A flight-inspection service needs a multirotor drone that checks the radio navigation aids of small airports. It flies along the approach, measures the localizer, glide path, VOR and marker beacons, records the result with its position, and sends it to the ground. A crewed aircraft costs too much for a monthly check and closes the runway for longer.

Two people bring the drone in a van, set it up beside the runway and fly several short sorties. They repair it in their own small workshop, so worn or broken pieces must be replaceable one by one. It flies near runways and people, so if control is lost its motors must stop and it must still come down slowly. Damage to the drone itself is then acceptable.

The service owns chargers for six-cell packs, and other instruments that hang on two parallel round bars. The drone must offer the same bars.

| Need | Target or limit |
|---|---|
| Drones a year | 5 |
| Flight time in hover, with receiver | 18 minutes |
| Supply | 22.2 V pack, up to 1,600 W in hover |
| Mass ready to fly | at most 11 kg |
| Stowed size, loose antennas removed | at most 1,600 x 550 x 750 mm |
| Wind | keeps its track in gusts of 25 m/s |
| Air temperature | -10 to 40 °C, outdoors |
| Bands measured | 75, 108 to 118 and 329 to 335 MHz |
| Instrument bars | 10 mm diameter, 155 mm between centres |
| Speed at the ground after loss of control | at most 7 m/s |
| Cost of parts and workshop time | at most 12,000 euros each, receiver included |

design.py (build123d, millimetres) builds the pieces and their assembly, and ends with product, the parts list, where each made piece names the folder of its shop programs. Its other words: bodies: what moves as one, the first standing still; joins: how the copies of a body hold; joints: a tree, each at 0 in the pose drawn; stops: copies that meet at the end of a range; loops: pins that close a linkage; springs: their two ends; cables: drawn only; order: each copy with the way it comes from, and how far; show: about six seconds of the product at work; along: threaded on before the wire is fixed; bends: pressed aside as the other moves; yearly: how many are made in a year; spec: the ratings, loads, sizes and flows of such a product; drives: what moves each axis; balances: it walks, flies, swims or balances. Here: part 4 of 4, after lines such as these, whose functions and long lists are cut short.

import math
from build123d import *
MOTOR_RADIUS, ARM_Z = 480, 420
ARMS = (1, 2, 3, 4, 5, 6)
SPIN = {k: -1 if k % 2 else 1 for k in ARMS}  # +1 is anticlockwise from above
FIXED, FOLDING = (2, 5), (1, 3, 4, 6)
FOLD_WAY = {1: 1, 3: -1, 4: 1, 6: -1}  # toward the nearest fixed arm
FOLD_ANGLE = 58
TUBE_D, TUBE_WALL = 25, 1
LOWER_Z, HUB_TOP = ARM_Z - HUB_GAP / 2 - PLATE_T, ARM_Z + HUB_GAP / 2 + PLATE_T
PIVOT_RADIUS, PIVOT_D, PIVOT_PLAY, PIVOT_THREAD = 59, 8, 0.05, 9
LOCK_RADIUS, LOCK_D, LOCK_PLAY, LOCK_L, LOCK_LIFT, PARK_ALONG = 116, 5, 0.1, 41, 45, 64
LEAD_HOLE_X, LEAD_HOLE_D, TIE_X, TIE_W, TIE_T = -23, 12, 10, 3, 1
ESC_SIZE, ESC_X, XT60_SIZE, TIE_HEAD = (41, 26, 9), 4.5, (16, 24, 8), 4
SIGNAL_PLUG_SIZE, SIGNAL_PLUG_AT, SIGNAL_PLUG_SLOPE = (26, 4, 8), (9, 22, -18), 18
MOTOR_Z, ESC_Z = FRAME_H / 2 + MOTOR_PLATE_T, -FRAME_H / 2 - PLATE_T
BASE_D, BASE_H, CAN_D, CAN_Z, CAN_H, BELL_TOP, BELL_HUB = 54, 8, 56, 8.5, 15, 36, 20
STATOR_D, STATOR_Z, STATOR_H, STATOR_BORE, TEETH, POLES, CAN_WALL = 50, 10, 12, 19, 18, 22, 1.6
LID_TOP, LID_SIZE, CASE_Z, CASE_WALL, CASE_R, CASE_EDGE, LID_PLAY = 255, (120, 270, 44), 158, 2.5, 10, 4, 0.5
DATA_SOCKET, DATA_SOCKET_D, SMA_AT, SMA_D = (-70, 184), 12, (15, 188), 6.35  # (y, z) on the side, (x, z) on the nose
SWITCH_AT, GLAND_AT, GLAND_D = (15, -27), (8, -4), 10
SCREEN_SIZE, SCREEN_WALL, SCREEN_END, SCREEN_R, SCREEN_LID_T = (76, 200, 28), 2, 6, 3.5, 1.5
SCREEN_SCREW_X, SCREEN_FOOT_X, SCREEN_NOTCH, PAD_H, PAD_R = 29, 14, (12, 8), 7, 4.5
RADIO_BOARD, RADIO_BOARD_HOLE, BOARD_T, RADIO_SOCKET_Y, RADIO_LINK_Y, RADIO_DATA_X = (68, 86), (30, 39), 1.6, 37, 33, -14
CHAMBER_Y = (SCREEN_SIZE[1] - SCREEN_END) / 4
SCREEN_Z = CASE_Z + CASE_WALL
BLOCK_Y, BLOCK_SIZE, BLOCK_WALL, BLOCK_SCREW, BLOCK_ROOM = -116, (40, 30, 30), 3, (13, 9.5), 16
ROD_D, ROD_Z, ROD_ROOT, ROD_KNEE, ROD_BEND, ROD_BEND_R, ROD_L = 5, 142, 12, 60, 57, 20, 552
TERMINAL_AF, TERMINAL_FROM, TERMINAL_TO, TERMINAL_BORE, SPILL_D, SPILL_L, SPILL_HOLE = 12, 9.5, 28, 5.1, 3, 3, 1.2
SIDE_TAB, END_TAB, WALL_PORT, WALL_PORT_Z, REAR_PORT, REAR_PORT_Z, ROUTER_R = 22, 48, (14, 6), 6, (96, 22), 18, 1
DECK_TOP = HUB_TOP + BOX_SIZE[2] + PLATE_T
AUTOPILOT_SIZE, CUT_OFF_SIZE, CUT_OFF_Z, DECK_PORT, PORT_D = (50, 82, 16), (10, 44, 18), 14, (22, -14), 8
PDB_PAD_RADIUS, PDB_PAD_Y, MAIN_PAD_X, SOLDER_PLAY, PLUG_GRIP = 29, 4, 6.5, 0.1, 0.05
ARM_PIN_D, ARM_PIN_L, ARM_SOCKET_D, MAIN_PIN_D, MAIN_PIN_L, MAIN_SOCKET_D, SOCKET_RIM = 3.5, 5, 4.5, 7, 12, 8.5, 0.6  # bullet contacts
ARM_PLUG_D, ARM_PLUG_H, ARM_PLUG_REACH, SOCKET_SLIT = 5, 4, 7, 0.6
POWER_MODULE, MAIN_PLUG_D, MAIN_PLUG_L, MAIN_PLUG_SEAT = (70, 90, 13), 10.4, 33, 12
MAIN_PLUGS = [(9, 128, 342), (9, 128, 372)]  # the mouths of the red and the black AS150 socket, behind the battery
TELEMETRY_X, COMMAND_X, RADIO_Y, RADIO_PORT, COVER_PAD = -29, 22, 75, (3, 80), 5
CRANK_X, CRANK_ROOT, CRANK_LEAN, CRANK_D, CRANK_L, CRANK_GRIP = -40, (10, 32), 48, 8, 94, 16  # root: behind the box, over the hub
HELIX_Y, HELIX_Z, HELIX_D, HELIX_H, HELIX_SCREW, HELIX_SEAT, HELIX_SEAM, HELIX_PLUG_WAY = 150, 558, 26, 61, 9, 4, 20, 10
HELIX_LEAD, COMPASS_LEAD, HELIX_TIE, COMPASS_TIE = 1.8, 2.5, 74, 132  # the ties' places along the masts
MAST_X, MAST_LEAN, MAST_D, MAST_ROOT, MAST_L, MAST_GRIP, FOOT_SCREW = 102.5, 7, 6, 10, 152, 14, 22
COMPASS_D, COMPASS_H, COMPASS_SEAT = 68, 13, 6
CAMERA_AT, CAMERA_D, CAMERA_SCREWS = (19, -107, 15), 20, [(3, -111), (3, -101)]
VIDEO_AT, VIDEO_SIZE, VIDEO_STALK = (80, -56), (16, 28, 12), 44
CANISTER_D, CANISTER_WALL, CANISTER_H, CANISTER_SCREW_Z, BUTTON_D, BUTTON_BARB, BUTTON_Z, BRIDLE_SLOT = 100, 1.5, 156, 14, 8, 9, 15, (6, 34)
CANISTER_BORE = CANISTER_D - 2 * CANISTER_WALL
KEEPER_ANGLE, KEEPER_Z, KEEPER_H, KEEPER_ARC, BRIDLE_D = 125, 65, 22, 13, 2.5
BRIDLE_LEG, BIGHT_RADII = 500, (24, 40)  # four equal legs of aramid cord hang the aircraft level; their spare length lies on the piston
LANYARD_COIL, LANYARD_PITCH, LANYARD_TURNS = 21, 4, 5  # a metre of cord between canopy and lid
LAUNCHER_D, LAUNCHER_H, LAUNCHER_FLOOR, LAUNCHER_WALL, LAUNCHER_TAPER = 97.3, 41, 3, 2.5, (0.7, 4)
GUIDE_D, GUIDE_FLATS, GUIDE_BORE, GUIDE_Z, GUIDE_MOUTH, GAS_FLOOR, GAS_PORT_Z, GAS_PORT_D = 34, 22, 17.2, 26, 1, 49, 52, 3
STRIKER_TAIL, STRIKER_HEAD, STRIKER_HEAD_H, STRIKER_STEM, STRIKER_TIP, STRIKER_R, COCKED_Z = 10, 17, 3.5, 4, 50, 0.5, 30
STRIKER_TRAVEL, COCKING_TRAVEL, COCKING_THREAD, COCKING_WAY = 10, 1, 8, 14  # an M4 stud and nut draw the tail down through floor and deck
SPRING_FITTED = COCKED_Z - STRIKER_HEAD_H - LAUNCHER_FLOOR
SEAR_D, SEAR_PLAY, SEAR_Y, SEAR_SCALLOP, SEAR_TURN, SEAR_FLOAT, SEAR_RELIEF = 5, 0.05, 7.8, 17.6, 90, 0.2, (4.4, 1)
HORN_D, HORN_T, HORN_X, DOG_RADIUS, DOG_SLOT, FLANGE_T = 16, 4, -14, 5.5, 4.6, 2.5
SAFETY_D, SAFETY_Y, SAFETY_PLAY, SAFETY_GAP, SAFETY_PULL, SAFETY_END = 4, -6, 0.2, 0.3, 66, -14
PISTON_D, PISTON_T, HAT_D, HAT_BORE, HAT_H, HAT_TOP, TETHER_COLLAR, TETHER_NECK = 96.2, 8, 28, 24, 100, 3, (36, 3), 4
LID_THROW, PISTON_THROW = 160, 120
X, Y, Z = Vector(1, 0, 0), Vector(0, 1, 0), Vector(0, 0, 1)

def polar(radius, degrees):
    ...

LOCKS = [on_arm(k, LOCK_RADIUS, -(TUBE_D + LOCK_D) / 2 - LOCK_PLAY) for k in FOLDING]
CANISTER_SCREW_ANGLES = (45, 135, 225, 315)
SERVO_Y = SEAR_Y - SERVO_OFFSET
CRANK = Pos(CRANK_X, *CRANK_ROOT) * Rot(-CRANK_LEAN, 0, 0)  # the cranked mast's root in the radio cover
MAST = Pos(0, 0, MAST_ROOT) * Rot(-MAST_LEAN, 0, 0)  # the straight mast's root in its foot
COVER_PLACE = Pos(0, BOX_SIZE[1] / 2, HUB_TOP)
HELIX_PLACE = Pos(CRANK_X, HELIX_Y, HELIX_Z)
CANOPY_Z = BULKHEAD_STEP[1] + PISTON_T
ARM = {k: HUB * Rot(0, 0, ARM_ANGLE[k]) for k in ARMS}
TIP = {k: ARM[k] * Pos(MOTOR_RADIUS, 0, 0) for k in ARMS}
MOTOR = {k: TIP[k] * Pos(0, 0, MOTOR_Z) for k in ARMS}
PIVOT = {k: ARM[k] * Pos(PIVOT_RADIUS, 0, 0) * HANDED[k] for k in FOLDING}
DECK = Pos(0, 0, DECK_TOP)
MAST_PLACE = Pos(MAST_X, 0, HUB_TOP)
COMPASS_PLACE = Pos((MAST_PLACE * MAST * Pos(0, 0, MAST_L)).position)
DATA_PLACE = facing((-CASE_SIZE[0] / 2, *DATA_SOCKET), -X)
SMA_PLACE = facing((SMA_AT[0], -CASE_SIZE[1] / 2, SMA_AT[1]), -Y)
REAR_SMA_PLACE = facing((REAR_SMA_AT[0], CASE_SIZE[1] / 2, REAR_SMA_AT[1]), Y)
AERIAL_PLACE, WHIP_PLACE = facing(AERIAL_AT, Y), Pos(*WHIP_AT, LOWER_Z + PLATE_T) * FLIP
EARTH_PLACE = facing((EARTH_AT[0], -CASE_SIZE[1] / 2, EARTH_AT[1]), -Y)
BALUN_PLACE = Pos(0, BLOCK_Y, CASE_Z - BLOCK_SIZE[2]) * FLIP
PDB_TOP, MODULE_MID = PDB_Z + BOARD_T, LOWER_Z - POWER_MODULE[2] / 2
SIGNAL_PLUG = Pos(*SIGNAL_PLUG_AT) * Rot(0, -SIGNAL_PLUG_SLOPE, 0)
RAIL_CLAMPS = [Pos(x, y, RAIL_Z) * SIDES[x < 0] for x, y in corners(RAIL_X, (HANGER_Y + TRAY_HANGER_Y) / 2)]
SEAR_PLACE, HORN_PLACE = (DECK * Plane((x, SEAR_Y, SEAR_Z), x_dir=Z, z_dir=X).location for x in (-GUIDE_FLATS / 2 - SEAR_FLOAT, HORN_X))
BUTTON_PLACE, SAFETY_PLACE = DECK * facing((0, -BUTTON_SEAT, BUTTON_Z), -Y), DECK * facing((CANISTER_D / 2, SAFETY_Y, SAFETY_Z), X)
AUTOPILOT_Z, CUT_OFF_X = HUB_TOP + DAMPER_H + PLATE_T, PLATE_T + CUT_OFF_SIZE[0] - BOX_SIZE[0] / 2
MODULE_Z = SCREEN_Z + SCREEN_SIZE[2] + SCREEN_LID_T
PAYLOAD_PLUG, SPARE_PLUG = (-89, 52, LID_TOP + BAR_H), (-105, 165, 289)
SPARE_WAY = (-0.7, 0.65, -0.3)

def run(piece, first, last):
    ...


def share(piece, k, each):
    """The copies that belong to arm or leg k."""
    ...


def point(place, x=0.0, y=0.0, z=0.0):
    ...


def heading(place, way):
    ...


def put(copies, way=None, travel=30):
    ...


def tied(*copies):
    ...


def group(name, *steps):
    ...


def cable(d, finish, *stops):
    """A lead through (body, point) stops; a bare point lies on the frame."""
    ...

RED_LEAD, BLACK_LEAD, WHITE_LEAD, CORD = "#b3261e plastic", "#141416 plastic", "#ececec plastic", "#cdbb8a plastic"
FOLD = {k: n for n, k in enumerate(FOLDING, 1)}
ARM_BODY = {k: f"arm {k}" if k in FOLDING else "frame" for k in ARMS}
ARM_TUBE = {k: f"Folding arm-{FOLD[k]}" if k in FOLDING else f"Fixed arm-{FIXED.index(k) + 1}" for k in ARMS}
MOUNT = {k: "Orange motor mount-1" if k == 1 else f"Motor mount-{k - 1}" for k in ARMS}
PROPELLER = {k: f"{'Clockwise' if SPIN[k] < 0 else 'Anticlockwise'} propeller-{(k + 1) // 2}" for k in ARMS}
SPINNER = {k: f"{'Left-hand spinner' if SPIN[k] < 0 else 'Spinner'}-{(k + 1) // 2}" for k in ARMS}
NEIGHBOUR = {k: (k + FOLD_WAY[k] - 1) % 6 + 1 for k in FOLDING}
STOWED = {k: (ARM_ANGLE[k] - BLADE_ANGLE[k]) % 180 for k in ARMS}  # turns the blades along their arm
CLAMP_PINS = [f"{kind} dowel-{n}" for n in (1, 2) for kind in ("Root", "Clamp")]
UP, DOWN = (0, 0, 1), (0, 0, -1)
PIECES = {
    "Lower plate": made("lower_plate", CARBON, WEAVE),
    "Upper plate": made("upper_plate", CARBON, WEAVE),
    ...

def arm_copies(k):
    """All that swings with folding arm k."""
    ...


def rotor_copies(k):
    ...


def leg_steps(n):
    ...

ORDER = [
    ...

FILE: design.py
    put("@outrigger", UP), put(run("Outrigger screw", 1, 2), DOWN),
    group("top", put("Upper plate-1"), put("Hub grommet-1", UP), put(run("Deck post", 1, 4), UP), put(run("Deck screw, thread lock", 1, 4), DOWN), put(["Mast foot-1", "Camera bracket-1"], UP), put(run("Foot screw", 1, 4), DOWN),
          put("Camera-1", (1, 0, 0)), put("Camera screw, nylon patch-1", (-1, 0, 0), 15), put(run("Damper", 1, 4), UP), put("Damper plate-1", UP)),
    put("@top", UP), put(run("Post screw, thread lock", 5, 8) + run("Pivot screw, thread lock", 5, 8), UP),
    put(run("Hub bolt", 1, 16), UP, 50), put(run("Hub nut", 1, 16), DOWN, 10), put(run("Lock pin", 1, 4), UP, LOCK_LIFT),
    *leg_steps(1), *leg_steps(2),
    put(["Flight controller-1", "Telemetry radio-1", "Command receiver-1"], UP), put(["Video transmitter-1", "Video antenna-1"], UP),
    group("rear", put("Radio cover-1"), put("Rear wall-1", (0, -1, 0)), put(run("Cover screw", 1, 4), (0, -1, 0)), put("Cranked mast-1", heading(CRANK, Z)),
          put("Helix head-1", heading(CRANK, Z)), put("Helix antenna-1", UP), put(run("Helix screw, nylon patch", 1, 2), DOWN), put("Coax plug-4", DOWN, 8), tied("Helix tie-1")),
    group("side", put("Side wall-2"), put("Motor cut-off-1", (1, 0, 0))),
    put("@rear", UP, 60), put("Side wall-1", UP, 60), put("@side", UP, 60), put("Front wall-1", UP, 60),
    # A stud and nut under the floor hold the striker down until the bulkhead is bolted on; the cartridge goes in after the safety pin
    group("servo", put(["Servo case-1", "Servo output-1"]), put("Sear screw, thread lock-1", (1, 0, 0), 10)),
    group("bulkhead", put("Bulkhead-1"), put("Bulkhead ring-1", UP, 40), put("Sear-1", (-1, 0, 0), 45)),
    group("launcher", put("Launcher base-1"), put("Arming button-1", (0, -1, 0)), put("@servo", UP), put(run("Servo screw", 1, 2), (-1, 0, 0)), put("Parachute trigger-1", UP, 45),
          put("Striker spring-1", UP), put("Striker-1", UP), put("@bulkhead", UP),
          put("Deck-1", DOWN), put(run("Launcher bolt, thread lock", 1, 3), DOWN, 55), put("Canister-1", UP, 170),
          *[put(f"Canister screw-{n}", (*polar(1, a), 0)) for n, a in enumerate(CANISTER_SCREW_ANGLES, 1)],
          put("Safety pin-1", (1, 0, 0), SAFETY_PULL), put("Gas cartridge-1", UP, 110), put("Bridle keeper-1", (*polar(1, KEEPER_ANGLE), 0))),
    put("@launcher", UP), put(run("Deck screw, thread lock", 5, 8), UP),
    group("piston", put("Piston-1"), put("Piston ring-1", UP, 110)), put("@piston", UP, 130), put("Canopy-1", UP, 120),
    group("canister lid", put("Canister lid-1"), put("Lid ring-1", DOWN), put("Lanyard screw-1", UP), put("Lanyard nut-1", DOWN)), put("@canister lid", UP, 40),
    put("Straight mast-1", heading(MAST, Z)), put("Compass head-1", heading(MAST, Z)), put("Compass-1", UP), tied("Compass tie-1"),
    group("dipole", put("Antenna block-1"), put("Balun-1", UP, 40), put("SMA nut-5", DOWN), put("Coax plug-3", DOWN), put("Rod terminal-1", (1, 0, 0)), put("Rod terminal-2", (-1, 0, 0))),
    group("receiver", put("Case-1"), put("@dipole", DOWN), put(run("Case screw", 5, 8), UP, 110), put("Earth screw-1", (0, -1, 0)), put("Earth nut-1", (0, 1, 0), 15),
          *[step for n, s in ((1, -1), (2, 1)) for step in (put(f"Antenna socket-{n}", (0, -s, 0), 15), put(f"SMA nut-{n}", (0, s, 0)), put(f"Coax plug-{n}", (0, s, 0)))],
          put("Data socket-1", (-1, 0, 0)), put("Data socket nut-1", (1, 0, 0), 15), put("Data plug-1", (-1, 0, 0)),
          put("Screening box-1", UP, 110), put(run("Screening screw, thread lock", 1, 4), DOWN, 15),
          put(["Front end board-1", "Processor board-1"], UP, 110), put(run("Board screw, thread lock", 5, 12), UP, 110), put("Screening lid-1", UP, 110), put(run("Screening screw, thread lock", 5, 10), UP, 110),
          put(["Recorder-1", "Position module-1", "Receiver converter-1"], UP, 110)),
    group("adapter", put("Adapter frame-1"), put(run("Adapter bar", 1, 2), (-1, 0, 0)), put("Adapter frame-2", (-1, 0, 0)), put(run("Frame bolt", 1, 4), UP, 40), put(run("Frame nut", 1, 4), DOWN, 15)),
    group("payload", put("Case lid-1"), put("Receiver switch-1", DOWN, 60), put("Switch nut-1", UP), put("Lid grommet-1", UP), put("@adapter", UP), put(run("Frame screw", 5, 8), DOWN, 60),
          put("@receiver", DOWN, 60), put(run("Case screw", 1, 4), UP), tied(*run("Case strap", 1, 2)), put("Payload plug-1", UP)),
    group("tray", put("Battery tray-1"), put(run("Hanger", 5, 8), UP), put(run("Hanger screw, thread lock", 9, 16), DOWN), put(run("Grommet", 5, 8), (0, 1, 0), 15),
          put("@payload", DOWN), put(run("Frame screw", 1, 4), UP)),
    put("@tray", (0, -1, 0), 10), *[put(f"Rail clamp-{n}", heading(clamp, X), 25) for n, clamp in enumerate(RAIL_CLAMPS, 1)], put(run("Rail", 1, 2), (0, 1, 0), 260),
    *[step for n, clamp in enumerate(RAIL_CLAMPS, 1) for step in (put(f"Rail screw-{n}", heading(clamp, X), 20), put(f"Rail nut-{n}", heading(clamp, -X), 10))],
    put("Battery-1", (0, -1, 0), 220), tied("Cross strap-1"), tied("Long strap-1"),
    put(run("Battery socket", 1, 2), (0, 1, 0), 20), put(run("Battery plug", 1, 2), (-1, 0, 0), 20), put("Spare plug-1", SPARE_WAY),
    put("Antenna rod-1", (1, 0, 0), 20), put("Antenna rod-2", (-1, 0, 0), 20), put(run("Rod screw, nylon patch", 1, 2), (0, -1, 0), 20),
    put("Command antenna-1", (0, 1, 0)), put("Telemetry antenna-1", DOWN),
    put(list(PROPELLER.values()), UP), put(list(SPINNER.values()), UP),
]

JOINS = [
    *[[ARM_TUBE[k], MOUNT[k], "clamp"] for k in ARMS],
    *[[f"Lead bush-{k}", MOUNT[k], "press"] for k in ARMS],
    *[[ARM_TUBE[k], f"Pivot socket-{FOLD[k]}", "clamp"] for k in FOLDING],
    *[[f"Mount dowel-{k}", MOUNT[k], "press"] for k in ARMS],
    *[[pressed, f"Pivot socket-{n}", "press"] for n in FOLD.values() for pressed in (f"Socket dowel-{n}", *share("Pivot bush", n, 2))],
    *[[pin, f"Arm clamp-{n}", "press"] for n, pin in enumerate(CLAMP_PINS, 1)],
    *[[f"Fixed arm-{(n - 1) // 2 % 2 + 1}", f"Arm clamp-{n}", "clamp"] for n in range(1, 9)],
    *[[f"{tie}-{k}", f"{held}-{k}", "tie"] for k in ARMS for tie, held in
      (("Plug tie", "Speed controller"), ("Plug tie", "Controller plug"), ("Mount tie", "Speed controller"))],
    *[[f"{tube_name}-{n}", f"Tee-{n}", "clamp"] for n in (1, 2) for tube_name in ("Strut", "Skid")],
    *[[f"{end} skid cap-{n}", f"Skid-{n}", "press"] for n in (1, 2) for end in ("Front", "Rear")],
    *[[f"Fold buffer-{n}", f"Hub post-{n}", "press"] for n in range(1, 5)],
    *[[f"Grommet-{n}", f"Hanger-{n}", "snap"] for n in range(1, 9)],
    *[[f"Grommet-{n}", f"Rail-{1 if n % 4 < 2 else 2}", "press"] for n in range(1, 9)],
    *[[f"Rail clamp-{n}", f"Rail-{1 if n % 4 < 2 else 2}", "clamp"] for n in range(1, 5)],
    *[[f"Damper-{n}", plate, "snap"] for n in range(1, 5) for plate in ("Upper plate-1", "Damper plate-1")],
    *[[strap, held, "tie"] for strap in ("Cross strap-1", "Long strap-1") for held in ("Battery-1", "Battery tray-1")],
    *[[strap, held, "tie"] for strap in run("Case strap", 1, 2) for held in ("Case-1", "Case lid-1")],
    *[[unit, "Upper plate-1", "glue"] for unit in ("Telemetry radio-1", "Command receiver-1", "Video transmitter-1")],
    *[[unit, "Screening lid-1", "glue"] for unit in ("Recorder-1", "Position module-1", "Receiver converter-1")],
    ["Flight controller-1", "Damper plate-1", "glue"], ["Safety switch-1", "Lower plate-1", "glue"], ["Compass-1", "Compass head-1", "glue"],
    ["Parachute trigger-1", "Launcher base-1", "glue"], ["Payload plug-1", "Adapter bar-1", "glue"], ["Motor cut-off-1", "Side wall-2", "glue"], ["Bridle keeper-1", "Canister-1", "glue"],
    *[[terminal, "Antenna block-1", "glue"] for terminal in run("Rod terminal", 1, 2)], ["Helix tie-1", "Cranked mast-1", "tie"], ["Compass tie-1", "Straight mast-1", "tie"],
    ["Cranked mast-1", "Radio cover-1", "glue"], ["Cranked mast-1", "Helix head-1", "glue"], ["Straight mast-1", "Mast foot-1", "glue"], ["Straight mast-1", "Compass head-1", "glue"],
    *[[socket, "Distribution board-1", "solder"] for socket in run("Main socket", 1, 2) + run("Arm socket", 1, 12)],
    *[[f"{kind} plug-{n}", f"{kind} socket-{n}", "press"] for kind, count in (("Battery", 2), ("Arm", 12)) for n in range(1, count + 1)],
    ["Arming button-1", "Launcher base-1", "snap"], ["Lid grommet-1", "Case lid-1", "snap"], ["Hub grommet-1", "Upper plate-1", "snap"], ["Canopy-1", "Piston-1", "rests"],
]

JOINTS = [
    *[{"name": f"fold {k}", "type": "hinge", "on": "frame", "moves": f"arm {k}", "at": point(PIVOT[k]), "axis": [0, 0, FOLD_WAY[k]], "range": [0, FOLD_ANGLE],
       "after": {f"lock {k}": LOCK_LIFT, **{f"rotor {n}": STOWED[n] for n in (k, NEIGHBOUR[k])}}, "holds_by": [f"Lock pin-{FOLD[k]}", ARM_TUBE[k]]} for k in FOLDING],
    *[{"name": f"lock {k}", "type": "slide", "on": "frame", "moves": f"lock {k}", "at": [*at, HUB_TOP], "axis": list(UP), "range": [0, LOCK_LIFT], "comes_out": True}
      for k, at in zip(FOLDING, LOCKS)],
    *[{"name": f"rotor {k}", "type": "hinge", "on": ARM_BODY[k], "moves": f"rotor {k}", "at": point(MOTOR[k], z=STATOR_Z), "axis": list(UP)} for k in ARMS],
    {"name": "safety", "type": "slide", "on": "frame", "moves": "safety pin", "at": point(SAFETY_PLACE), "axis": [1, 0, 0], "range": [0, SAFETY_PULL], "comes_out": True},
    {"name": "release", "type": "hinge", "on": "frame", "moves": "horn", "at": point(HORN_PLACE), "axis": [1, 0, 0], "range": [0, SEAR_TURN]},
    {"name": "sear", "type": "hinge", "on": "frame", "moves": "sear", "at": point(SEAR_PLACE, z=GUIDE_FLATS / 2), "axis": [1, 0, 0], "range": [0, SEAR_TURN]},
    {"name": "strike", "type": "slide", "on": "frame", "moves": "striker", "at": point(DECK, z=COCKED_Z), "axis": list(UP), "range": [-COCKING_TRAVEL, STRIKER_TRAVEL],
     "after": {"safety": SAFETY_PULL, "release": SEAR_TURN}, "holds_by": ["Sear-1", "Striker-1"]},
    {"name": "lid", "type": "slide", "on": "frame", "moves": "canister lid", "at": point(DECK, z=CANISTER_H), "axis": list(UP), "range": [0, LID_THROW], "comes_out": True,
     "holds_by": ["Lid ring-1", "Canister-1"]},
    {"name": "eject", "type": "slide", "on": "frame", "moves": "piston", "at": point(DECK, z=CANOPY_Z), "axis": list(UP), "range": [0, PISTON_THROW], "comes_out": True,
     "after": {"lid": LID_THROW}, "holds_by": "load"},
]

# Supply rails
#   22.2 V from the battery, 72 A in hover and 192 A at full thrust: AS150 plugs behind the battery, power module (current sensor), distribution board.
#   The battery's own protection guards this rail: a main fuse that blew would drop the aircraft.
#   22.2 V from the distribution board to each speed controller (40 A; 32 A at full thrust): bullet plugs, red and black leads in the arm, XT60 plug.
#   22.2 V, fused at 3 A, from the power module to the payload plug, the receiver's switch and its converter; the spare lead lies beside it.
#   12 V 3 A from the power module: video transmitter and camera.
#   5 V 5 A from the power module: flight controller, and from there the radios and the compass.
#   5 V 3 A from the receiver's converter: recorder, position module, processor board and front end board.
#   7.4 V from the parachute trigger's own battery, which the flight controller's lead keeps charged: release servo, arming button, motor cut-off and safety switch.
# Drivers and inputs
#   Each motor: three phase leads from its speed controller, which senses the rotor by its back voltage, and brakes it when its signal stops.
#   The six throttle signals run from the flight controller through the motor cut-off, and from there by one lead and blue plug to each arm.
#   The cut-off has a lead of its own from the safety switch, the parachute trigger and the command receiver (the hand transmitter's stop button).
#   Any of the three opens all six signals, whatever the flight controller does, and so does a broken lead; the trigger fires 0.5 s after it has cut them.
#   Dipole: terminals, balun, coaxial lead, front end board, processor board, recorder, thick white data cable, flight controller, telemetry radio.
#   Current sensor: thin white lead from the power module to the flight controller.
#   Helical antenna: coaxial lead with a plug at each end, socket in the case's back, position module.
#   Command receiver and telemetry radio: a coaxial lead each, through the upper plate to the antennas on the outrigger.
POWER_LEAD, PHASE_LEAD, SIGNAL_LEAD, MAIN_LEAD, RADIO_LEAD, BRIDLE_RADIUS = 3.5, 3.5, 1.6, 6.5, 1.8, 138
ESC_MID, PLUG_MID = ESC_Z - ESC_SIZE[2] / 2, ESC_Z - ESC_SIZE[2] - XT60_SIZE[2] / 2
ESC_OUT, FC_END, FC_MID = ESC_X + ESC_SIZE[0] / 2, AUTOPILOT_SIZE[1] / 2, AUTOPILOT_Z + 6
LEAD_TURN_Y, LEAD_TURN_DROP = 27, 18  # middle and fall of the turn in the flight controller's leads
RADIO_TOP = SCREEN_Z + PAD_H + BOARD_T


def from_cut_off(y):
    """From the motor cut-off, under the flight controller's plate to the hub's opening."""
    return (CUT_OFF_X, y, HUB_TOP + CUT_OFF_Z + 3), (-48, y, HUB_TOP + 13), (-43, y, HUB_TOP + 6), (-22, 0.7 * y, HUB_TOP + 4.5)


def arm_leads(k):
    hub = lambda *p: point(ARM[k], *p)
    arm = lambda *p: (ARM_BODY[k], point(ARM[k], *p))
    tip = lambda *p: (ARM_BODY[k], point(TIP[k], *p))
    plug = lambda x: (ARM_BODY[k], point(TIP[k] * SIGNAL_PLUG, x))
    root, half = PDB_TOP + SOCKET_RIM + ARM_PLUG_H / 2 - ARM_Z, SIGNAL_PLUG_SIZE[0] / 2
    leads = []
    for s, finish in ((1, RED_LEAD), (-1, BLACK_LEAD)):
        x = TIE_X + 4.5 * s
        leads += [cable(POWER_LEAD, finish, hub(PDB_PAD_RADIUS + ARM_PLUG_REACH, s * PDB_PAD_Y, root), hub(46, s * 5, root), hub(PIVOT_RADIUS, s * 6.2, -1),
                        arm(85, s * 4, 0), arm(130, s * 3, 0), tip(-90, s * 2, 0), tip(-46, s * 1.8, -1), tip(-30, s * 1.8, -1), tip(LEAD_HOLE_X, s * 1.8, -7),
                        tip(LEAD_HOLE_X + 1, s * 1.8 - 2, -17), tip(-14, -17 - s * 2, -25), tip(x - 7, -24 - s * 2, -25), tip(x, -18, PLUG_MID - 1), tip(x, -XT60_SIZE[1] / 2, PLUG_MID)),
                  cable(POWER_LEAD, finish, tip(x, XT60_SIZE[1] / 2, PLUG_MID), tip(x - 1, 17, PLUG_MID - 3), tip(x - 7, 21, PLUG_MID - 8), tip(1 + 2 * s, 17, PLUG_MID - 3),
                        tip(1 + 2 * s, 17, ESC_MID - 3), tip(1 + 2 * s, ESC_SIZE[1] / 2, ESC_MID))]
    leads += [cable(PHASE_LEAD, BLACK_LEAD, tip(ESC_OUT, y, ESC_MID), tip(33, y, ESC_MID - 1), tip(40.5, y, -7), tip(40.5, y, 7), tip(34, y, MOTOR_Z + 4.5), tip(BASE_D / 2 - 0.5, y, MOTOR_Z + 5))
              for y in (-4, 0, 4)]
    return leads + [cable(SIGNAL_LEAD, WHITE_LEAD, *from_cut_off(3 * k - 7.5), hub(4, 0, 19), hub(12, 0, 13), hub(24, 3, 10),
                          hub(44, 6, 7), hub(PIVOT_RADIUS, 5.5, 5), arm(85, 0, 4), arm(130, 0, 4), tip(-90, 0, 3), tip(-46, 0, 2.6), tip(-30, 0, 2.6), tip(LEAD_HOLE_X + 2, 3.5, -5),
                          tip(LEAD_HOLE_X + 2, 4, -12), tip(-20, 14, -21), tip(-12, 22, -24), plug(-half)),
                    cable(SIGNAL_LEAD, WHITE_LEAD, plug(half), tip(27, 21, -12.5), tip(26, 16, ESC_MID), tip(21, ESC_SIZE[1] / 2, ESC_MID))]


def on_canister(degrees, z):
    return *polar((CANISTER_D + BRIDLE_D) / 2 + 0.1, degrees), z


def on_piston(x, y, z):
    return "piston", point(DECK, x, y, CANOPY_Z + z)


def packed(lane, outside):
    """What a bridle leg doesn't need outside: a bight from the riser's knot round the piston's hat, and up beside the canopy to the slot."""
    (inner, outer), x, z = BIGHT_RADII, BRIDLE_D * (1.5 - lane), BRIDLE_D * (1 + lane % 2)
    rise, bend = [on_piston(0, outer, z), *[on_piston(x, *p) for p in ((44, 10), (45, 30), (45, 55))]], (outer - inner) / 2
    way = [p for _, p in rise] + outside
    turn = math.degrees((BRIDLE_LEG - sum(map(math.dist, way, way[1:])) - math.pi * bend) / (inner + outer))
    steps, far = math.ceil(turn / 20), Rot(0, 0, turn) * Pos(inner + bend, 0)
    bight = [*[polar(inner, turn * n / steps) for n in range(steps + 1)], *[point(far, *polar(bend, a))[:2] for a in (135, 90, 45)],
             *[polar(outer, turn * n / steps) for n in range(steps, 0, -1)]]
    return [on_piston(math.copysign(aside, x), y, z) for y, aside in bight] + rise


def bridle(k, hand, lane, *way):
    """From the riser's knot out through the slot, down under the keeper, to a knotted loop round arm k. Taut, it clears canister, masts and compass."""
    on_arm_at = lambda *p: (ARM_BODY[k], point(ARM[k], *p))
    turns = [on_arm_at(BRIDLE_RADIUS + a / 120, *polar(TUBE_D / 2 + 1.5, 90 + hand * a)) for a in range(45, 721, 45)]
    angle, keeper = KEEPER_ANGLE + 2.8 * (lane - 1.5), DECK_TOP + KEEPER_Z
    outside = [BRIDLE_EXIT, (0, 52, BRIDLE_EXIT[2] - 0.5), on_canister(96 + lane, BRIDLE_EXIT[2] - 8), on_canister(angle - 12, 590),
               on_canister(angle, keeper + KEEPER_H + 2), on_canister(angle, keeper - 2), *way]
    end = on_arm_at(BRIDLE_RADIUS, 0, TUBE_D / 2 + 10)
    return [cable(BRIDLE_D, CORD, *packed(lane, [*outside, end[1]]), *outside, end, *turns),
            cable(3 * BRIDLE_D, CORD, *[on_arm_at(BRIDLE_RADIUS + along, 0, TUBE_D / 2 + 4) for along in (-3, 7)])]


def both_poles(d, *stops, apart=(1, 0, 0)):
    return [cable(d, finish, *[tuple(Vector(*p) + Vector(*apart) * (s * 0.55 * d)) for p in stops]) for s, finish in ((1, RED_LEAD), (-1, BLACK_LEAD))]


def from_controller(d, finish, x, *stops):
    """From the flight controller's side in one wide turn round its rear corner, forward under its plate and down into the hub."""
    side, under = AUTOPILOT_SIZE[0] / 2, HUB_TOP + 4.5
    turn = [point(Pos(side, LEAD_TURN_Y, under), *polar(side - x, 180 - a), LEAD_TURN_DROP * a / 270) for a in range(270, -1, -30)]
    return cable(d, finish, *turn, (x, 13, under), (x, 0, HUB_TOP - 1), (x, -13, HUB_TOP - 6.5), (x, -28, HUB_TOP - 9), *stops)


CRANK_AT = lambda s, off=0: point(COVER_PLACE * CRANK, 0, (CRANK_D + HELIX_LEAD) / 2 + off, s)
MAST_AT = lambda s, off=0: point(MAST_PLACE * MAST, 0, (MAST_D + COMPASS_LEAD) / 2 + off, s)
BRIDLE_EXIT = (0, CANISTER_BORE / 2 - 1, DECK_TOP + CANISTER_H - BRIDLE_SLOT[1] + 3.5)
PLUG_TOP, GLAND = (*PAYLOAD_PLUG[:2], PAYLOAD_PLUG[2] + 20), lambda dx, z: (GLAND_AT[0] + dx, GLAND_AT[1], z)
RED_PLUG, BLACK_PLUG = (lambda x, mouth=mouth: point(Pos(*mouth), x) for mouth in MAIN_PLUGS)
SOCKET_END = -CASE_WALL - 7
CABLES = [
    *[lead for k in ARMS for lead in arm_leads(k)],
    cable(MAIN_LEAD, RED_LEAD, (-31, 100, 330), (-33, 113, 331), (-29, 125, 337), RED_PLUG(-28), RED_PLUG(MAIN_PLUG_SEAT - MAIN_PLUG_L)),
    cable(MAIN_LEAD, BLACK_LEAD, (-23, 100, 350), (-28, 112, 353), (-29, 124, 365), BLACK_PLUG(-28), BLACK_PLUG(MAIN_PLUG_SEAT - MAIN_PLUG_L)),
    cable(MAIN_LEAD, RED_LEAD, RED_PLUG(MAIN_PLUG_L), RED_PLUG(42), (63, 119, 350), (63, 104, 370), (50, 86, 386), (30, 62, 394), (28, 45, MODULE_MID)),
    cable(MAIN_LEAD, BLACK_LEAD, BLACK_PLUG(MAIN_PLUG_L), BLACK_PLUG(40), (55, 118, 376), (44, 100, 383), (24, 76, 391), (18, 58, MODULE_MID), (18, 45, MODULE_MID)),
    *both_poles(2.6, (-24, 45, MODULE_MID), (-26, 62, 392), (-42, 100, 378), (-55, 126, 345), (-80, 138, 321), (-96, 156, 295), SPARE_PLUG, apart=(0.7, 0.7, 0)),
    *both_poles(2.6, (-31, 45, MODULE_MID), (-36, 62, 388), (-54, 96, 360), (-66, 112, 333), (-88, 84, 322), (-90, 58, 303), PLUG_TOP),
    *both_poles(1.6, (PAYLOAD_PLUG[0] + 6, 50, 278), (-70, 46, 284), (-10, 22, 286), GLAND(0, 270), GLAND(0, 248), (12, -12, 232), (*SWITCH_AT, LID_TOP - CASE_WALL - 15)),
    *both_poles(1.6, (*SWITCH_AT, LID_TOP - CASE_WALL - 15), (17, -15, 226), (14, 50, 222), (10, 70, 214), (10, 72, MODULE_Z + 16)),
    *both_poles(1.6, (-10, 72, MODULE_Z + 16), (-10, 66, 214), (-10, 10, 212), (-10, -8, MODULE_Z + 18)),
    *both_poles(1.6, (0, 88, MODULE_Z + 8), (0, 104, MODULE_Z + 6), (0, 110, MODULE_Z - 2), (0, 102, MODULE_Z - 6), (0, 92, MODULE_Z - 6), (0, CHAMBER_Y + RADIO_SOCKET_Y, RADIO_TOP + 5)),
    cable(2.5, BLACK_LEAD, (0, RADIO_LINK_Y - CHAMBER_Y, RADIO_TOP + 4), (0, -8, MODULE_Z - 8), (0, 0, MODULE_Z - 5), (0, 8, MODULE_Z - 8), (0, CHAMBER_Y - RADIO_LINK_Y, RADIO_TOP + 4)),
    cable(2.5, BLACK_LEAD, (RADIO_DATA_X, CHAMBER_Y + RADIO_SOCKET_Y, RADIO_TOP + 4), (-5, 90, MODULE_Z - 7), (-4, 100, MODULE_Z - 5), (-12, 110, MODULE_Z + 2), (-32, 95, MODULE_Z + 10), (-34, -10, MODULE_Z + 12), (-24, -24, MODULE_Z + 12)),
    cable(2, BLACK_LEAD, (8, 6, MODULE_Z + 6), (8, -8, MODULE_Z + 6)),
    cable(3, BLACK_LEAD, point(DATA_PLACE, z=-11), (-41, DATA_SOCKET[0], DATA_SOCKET[1] + 5), (-38, DATA_SOCKET[0], MODULE_Z + 8), (-24, DATA_SOCKET[0], MODULE_Z + 14)),
    cable(1.6, BLACK_LEAD, point(EARTH_PLACE, z=-10), (15, -112, 168), (15, -SCREEN_SIZE[1] / 2, 170)),
    cable(2, "copper", point(SMA_PLACE, z=SOCKET_END), (8, -112, 186), (0, -100, MODULE_Z - 5), (0, -91, MODULE_Z - 6), (0, -CHAMBER_Y - RADIO_SOCKET_Y, RADIO_TOP + 1.5)),
    cable(2.5, "#d9b3a0 plastic", point(SMA_PLACE, z=14), (10, -158, 185), (-20, -168, 180), (-67, -160, 181), (-88, -120, 191), (-74, -35, 215), (-68, 19, 221), (-68, 54, 216), (-68, 97, 196),
          (-66, 122, 170), (-56, 120, 155), (-24, 100, 155), (0, 50, 156), (4, -60, 156), (6, -88, 146), (5, -94, 116), (2, -104, 106), (0, BLOCK_Y + 2, 106), point(BALUN_PLACE, z=14)),
    *[cable(1, "copper", (s * 2, BLOCK_Y, CASE_Z - BLOCK_SIZE[2] + BLOCK_WALL + 8), (s * 4, BLOCK_Y, ROD_Z), (s * TERMINAL_FROM, BLOCK_Y, ROD_Z)) for s in (1, -1)],
    from_controller(2.5, BLACK_LEAD, 9, (9, -45, 428), (9, -70, 412), (9, -74, 400), (9, -62, MODULE_MID), (9, -45, MODULE_MID)),
    cable(1.6, BLACK_LEAD, *from_cut_off(-8), (-8, -6, HUB_TOP - 1), (-7, -18, HUB_TOP - 7.5), (-7, -50, 430), (-9, -88, 420), (-11, -100, 418)),
    from_controller(3, WHITE_LEAD, 0, (0, -50, 428), (-2, -76, 410), (-6, -84, 398), (-17, -102, 387), (-39, -120, 374), (-67, -128, 364), (-96, -122, 359), (-108, -103, 361), (-106, -71, 372),
                    (-90, -42, 390), (-62, -24, MODULE_MID), (-35, -14, MODULE_MID)),
    from_controller(4.5, WHITE_LEAD, 4.5, (4.5, -50, 428), (6, -69, 420), (3, -77, 409), (-5, -77, 398), (-19, -70, 391), (-37, -63, 387), (-52, -60, 376),
          (-60, -62, 350), (-76, -76, 333), (-92, -97, 301), (-98, -92, 261), (-104, -82, 224), (-104, -84, 176),
          (-112, -68, 144), (-140, -67, 132), (-165, -68, 143), (-152, -69, 168), (-122, -70, 182), point(DATA_PLACE, z=50)),
    cable(HELIX_LEAD, BLACK_LEAD, point(HELIX_PLACE, z=-HELIX_SEAT - 11), point(HELIX_PLACE, z=-22), CRANK_AT(CRANK_L, 3.5), CRANK_AT(CRANK_L - 14, 3), CRANK_AT(HELIX_TIE), CRANK_AT(60), CRANK_AT(42, 1), CRANK_AT(30, 4),
          (-38, 96, 468), (-36, 99, 448), (-30, 120, 440), (-30, 123, 405), (-46, 122, 378), (-48, 116, 330), (-44, 122, 285), (-16, 142, 262), (2, 164, 228), (10, 162, 200), point(REAR_SMA_PLACE, z=14)),
    cable(HELIX_LEAD, BLACK_LEAD, point(REAR_SMA_PLACE, z=SOCKET_END), (14, 112, 199), (26, 94, 210), (26, 52, 210), (14, 36, MODULE_Z + 12)),
    cable(COMPASS_LEAD, BLACK_LEAD, point(COMPASS_PLACE, 0, 17, COMPASS_SEAT), point(COMPASS_PLACE, 0, 14, -3), MAST_AT(COMPASS_TIE + 6, 2.5), MAST_AT(COMPASS_TIE), MAST_AT(100), MAST_AT(34),
          MAST_AT(16, 4), (MAST_X - 10, 9, HUB_TOP + 9), (76, 3, HUB_TOP + WALL_PORT_Z), (60, 3, HUB_TOP + WALL_PORT_Z), (42, 2, FC_MID), (AUTOPILOT_SIZE[0] / 2, 0, FC_MID)),
    *[cable(2, BLACK_LEAD, (x, FC_END, FC_MID + 4), (x, 56, FC_MID + 2), (x, 68, FC_MID + 1), (x, RADIO_Y, HUB_TOP + height)) for x, height in ((COMMAND_X - 3, 10), (TELEMETRY_X + 11, 12))],
    cable(RADIO_LEAD, BLACK_LEAD, (COMMAND_X - 9, RADIO_PORT[1], HUB_TOP + 6), (6, RADIO_PORT[1], HUB_TOP + 5), (4, RADIO_PORT[1], HUB_TOP - 3), (-4, 88, 429), (-13, 98, 429), point(AERIAL_PLACE, z=SOCKET_END)),
    cable(RADIO_LEAD, BLACK_LEAD, (TELEMETRY_X + 22, RADIO_PORT[1], HUB_TOP + 6), (0, RADIO_PORT[1], HUB_TOP + 5), (2, RADIO_PORT[1], HUB_TOP - 3), (9, 98, 420), (22, 124, 416), (38, 153, 419),
          (44, 164, 420), point(WHIP_PLACE, z=SOCKET_END)),

    cable(2, BLACK_LEAD, (CAMERA_AT[0], CAMERA_AT[1] + 9, HUB_TOP + CAMERA_AT[2]), (CAMERA_AT[0] + 4, -84, 448), (60, -72, 444), (VIDEO_AT[0] - 8, VIDEO_AT[1] - 8, HUB_TOP + 6)),
    # The video transmitter is fed through the box and the middle of the hub, where no folding arm passes
    *both_poles(1.2, (VIDEO_AT[0], VIDEO_AT[1] + 14, HUB_TOP + 6), (VIDEO_AT[0], -20, HUB_TOP + 6), (75, -5, HUB_TOP + WALL_PORT_Z), (60, -3, HUB_TOP + WALL_PORT_Z), (22, 0, HUB_TOP + 4.5),
                (8, 4, HUB_TOP - 1), (2, 20, HUB_TOP - 7.5), (0, 56, 426), (0, 73, 408), (2, 70, 397), (4, 58, MODULE_MID), (4, 45, MODULE_MID), apart=(0.7, 0, 0.7)),
    # The motor cut-off's inputs: the throttle signals, the stop button and the parachute trigger
    cable(3, WHITE_LEAD, (-AUTOPILOT_SIZE[0] / 2, -12, FC_MID + 4), (-40, -12, 464), (CUT_OFF_X, -12, 465)),
    cable(1.6, BLACK_LEAD, (COMMAND_X + 4, RADIO_Y, HUB_TOP + 10), (22, 66, 455), (4, 52, 462), (-32, 46, 466), (-45, 18, 466), (CUT_OFF_X, 14, 465)),
    *[cable(1.6, BLACK_LEAD, point(DECK, DECK_PORT[0] + s, 0, 12), point(DECK, DECK_PORT[0] + s, DECK_PORT[1] + 3, 10), point(DECK, DECK_PORT[0] + s, DECK_PORT[1], 0),
            point(DECK, DECK_PORT[0] + s, DECK_PORT[1], -8), *way) for s, way in ((1, [(18, -14, AUTOPILOT_Z + AUTOPILOT_SIZE[2])]), (-1, [(0, -6, 471), (-40, 0, 470), (CUT_OFF_X, 0, 465)]))],
    *[cable(1.2, finish, *[point(DECK, x, y, z) for x, y, z in ((16, 22, 10 + up_by), (8, 28, 11 + up_by), (-22, 25, 15 + up_by), (-36, 18, 24 + up_by), (-38, SERVO_Y + 11.5, 30 + up_by))])
      for up_by, finish in ((0, BLACK_LEAD), (1.5, RED_LEAD), (3, WHITE_LEAD))],
    *both_poles(1.2, point(DECK, 15, 0, 16), point(DECK, 13, -12, 16), point(DECK, 2, -21, BUTTON_Z), point(BUTTON_PLACE, z=-16), apart=(0, 0, 1)),
    # The lid is tied to the canopy's crown
    cable(1.5, CORD, ("canister lid", point(DECK, 3.5, 0, CANISTER_H - 2)),
          *[("piston", point(DECK, *polar(LANYARD_COIL + LANYARD_PITCH * a / 360, a), CANISTER_H - 1)) for a in range(45, 360 * LANYARD_TURNS + 46, 45)]),
    # The piston is tied to the riser's knot by a cord a metre long that is folded in with the canopy
    cable(BRIDLE_D, CORD, *[on_piston(*polar((HAT_D + BRIDLE_D) / 2, a), TETHER_NECK / 2) for a in range(90, 406, 45)], on_piston(5, 18, 2), on_piston(0, BIGHT_RADII[0], 2)),
    cable(3 * BRIDLE_D, CORD, *[on_piston(x, BIGHT_RADII[0], 1.5 * BRIDLE_D) for x in (-5, 5)]),
    *bridle(6, -1, 3, (-41, 44, 520), (-58, 53, 493), (-72, 60, 486), (-73, 56, 453), (-74, 10, 447), (-74, -29, 444), (-79, -84, 444), (-76, -106, 445)),
    *bridle(4, -1, 2, (-37, 48, 520), (-52, 63, 492), (-58, 96, 470), (-61, 112, 452)),
    *bridle(3, 1, 1, on_canister(112, 528), on_canister(92, 508), (22, 54, 493), (44, 63, 486), (58, 96, 470), (61, 112, 452)),
    *bridle(1, -1, 0, on_canister(106, 530), on_canister(84, 512), on_canister(62, 499), *[on_canister(a, 489) for a in (40, 20, 0, -20)], (46, -38, 488), (47, -62, 487.5), (50, -76, 468), (54, -98, 448)),
]
HOVER_RPM, TOP_RPM, FULL_THRUST = 4100, 6400, 35

product = {
    "name": "Hexacopter drone for flight checks of airport navigation aids",
    "yearly": 5,
    "pieces": PIECES,
    "bodies": {"frame": ["Lower plate-1"], **{f"arm {k}": arm_copies(k) for k in FOLDING}, **{f"rotor {k}": rotor_copies(k) for k in ARMS},
               **{f"lock {k}": [f"Lock pin-{FOLD[k]}"] for k in FOLDING},
               "horn": ["Servo output-1", "Sear screw, thread lock-1"], "sear": ["Sear-1"], "striker": ["Striker-1"], "safety pin": ["Safety pin-1"],
               "piston": ["Piston-1", "Piston ring-1", "Canopy-1"],
               "canister lid": ["Canister lid-1", "Lid ring-1", "Lanyard screw-1", "Lanyard nut-1"]},
    "joins": JOINS,
    "joints": JOINTS,
    "stops": [*[{"joint": f"fold {k}", "at": FOLD_ANGLE, "between": [ARM_TUBE[k], f"Fold buffer-{FOLD[k]}"]} for k in FOLDING],
              *[{"joint": f"fold {k}", "at": 0, "between": [ARM_TUBE[k], f"Clip block-{FOLD[k]}"]} for k in FOLDING],
              *[{"joint": f"lock {k}", "at": 0, "between": [f"Lock pin-{FOLD[k]}", "Upper plate-1"]} for k in FOLDING],
              {"joint": "strike", "at": STRIKER_TRAVEL, "between": ["Striker-1", "Bulkhead-1"]}, {"joint": "strike", "at": -COCKING_TRAVEL, "between": ["Striker-1", "Launcher base-1"]},
              {"joint": "safety", "at": 0, "between": ["Safety pin-1", "Canister-1"]},
              {"joint": "eject", "at": 0, "between": ["Piston-1", "Bulkhead-1"]}, {"joint": "lid", "at": 0, "between": ["Canister lid-1", "Canister-1"]}],
    "loops": [{"between": ["sear", "horn"], "type": "slot", "at": point(HORN_PLACE, -DOG_RADIUS, 0, FLANGE_T / 2), "axis": [1, 0, 0], "along": list(UP)}],
    "bends": [[f"Arm clip-{FOLD[k]}", ARM_TUBE[k]] for k in FOLDING],
    "springs": [{"copy": "Striker spring-1", "from": ["frame", point(DECK, z=LAUNCHER_FLOOR)], "to": ["striker", point(DECK, z=LAUNCHER_FLOOR + SPRING_FITTED)]}],
    "drives": [*[{"joint": f"rotor {k}", "by": [f"Motor stator-{k}", f"Motor can-{k}"], "rated": 0.6, "peak": 0.9, "speed": 6 * TOP_RPM, "brake": False} for k in ARMS],
               {"joint": "release", "by": ["Servo case-1", "Servo output-1"], "rated": 0.35, "peak": 1, "speed": 600, "brake": False}],
    "balances": True,
    "cables": CABLES,
    "order": ORDER,
    "show": [{"move": {**{f"rotor {k}": STOWED[k] for k in ARMS}, **{f"lock {k}": LOCK_LIFT for k in FOLDING}}, "seconds": 0.4},
             *[{"move": {f"fold {k}": angle for k in FOLDING}, "seconds": 0.8} for angle in (FOLD_ANGLE, 0)],
             {"move": {**{f"lock {k}": 0 for k in FOLDING}, "safety": SAFETY_PULL}, "seconds": 0.3},
             *[{"move": {f"rotor {k}": SPIN[k] * 360 * turns for k in ARMS}, "seconds": seconds, "steady": True} for turns, seconds in ((1, 0.6), (4, 0.9), (12, 1.6))],
             {"move": {"release": SEAR_TURN}, "seconds": 0.2}, {"move": {"strike": STRIKER_TRAVEL}, "seconds": 0.1},
             {"move": {"lid": LID_THROW, "eject": PISTON_THROW}, "seconds": 0.6}],
    "spec": {"grams": 9500, "volts": 22.2, "watts": 1600, "run_hours": 0.3, "use": "outdoor", "celsius": [-10, 40], "rpm": HOVER_RPM,
             "loads": [{"on": f"Motor base-{k}", "newtons": FULL_THRUST, "way": list(UP)} for k in (FOLDING[0], FIXED[0])]},
}
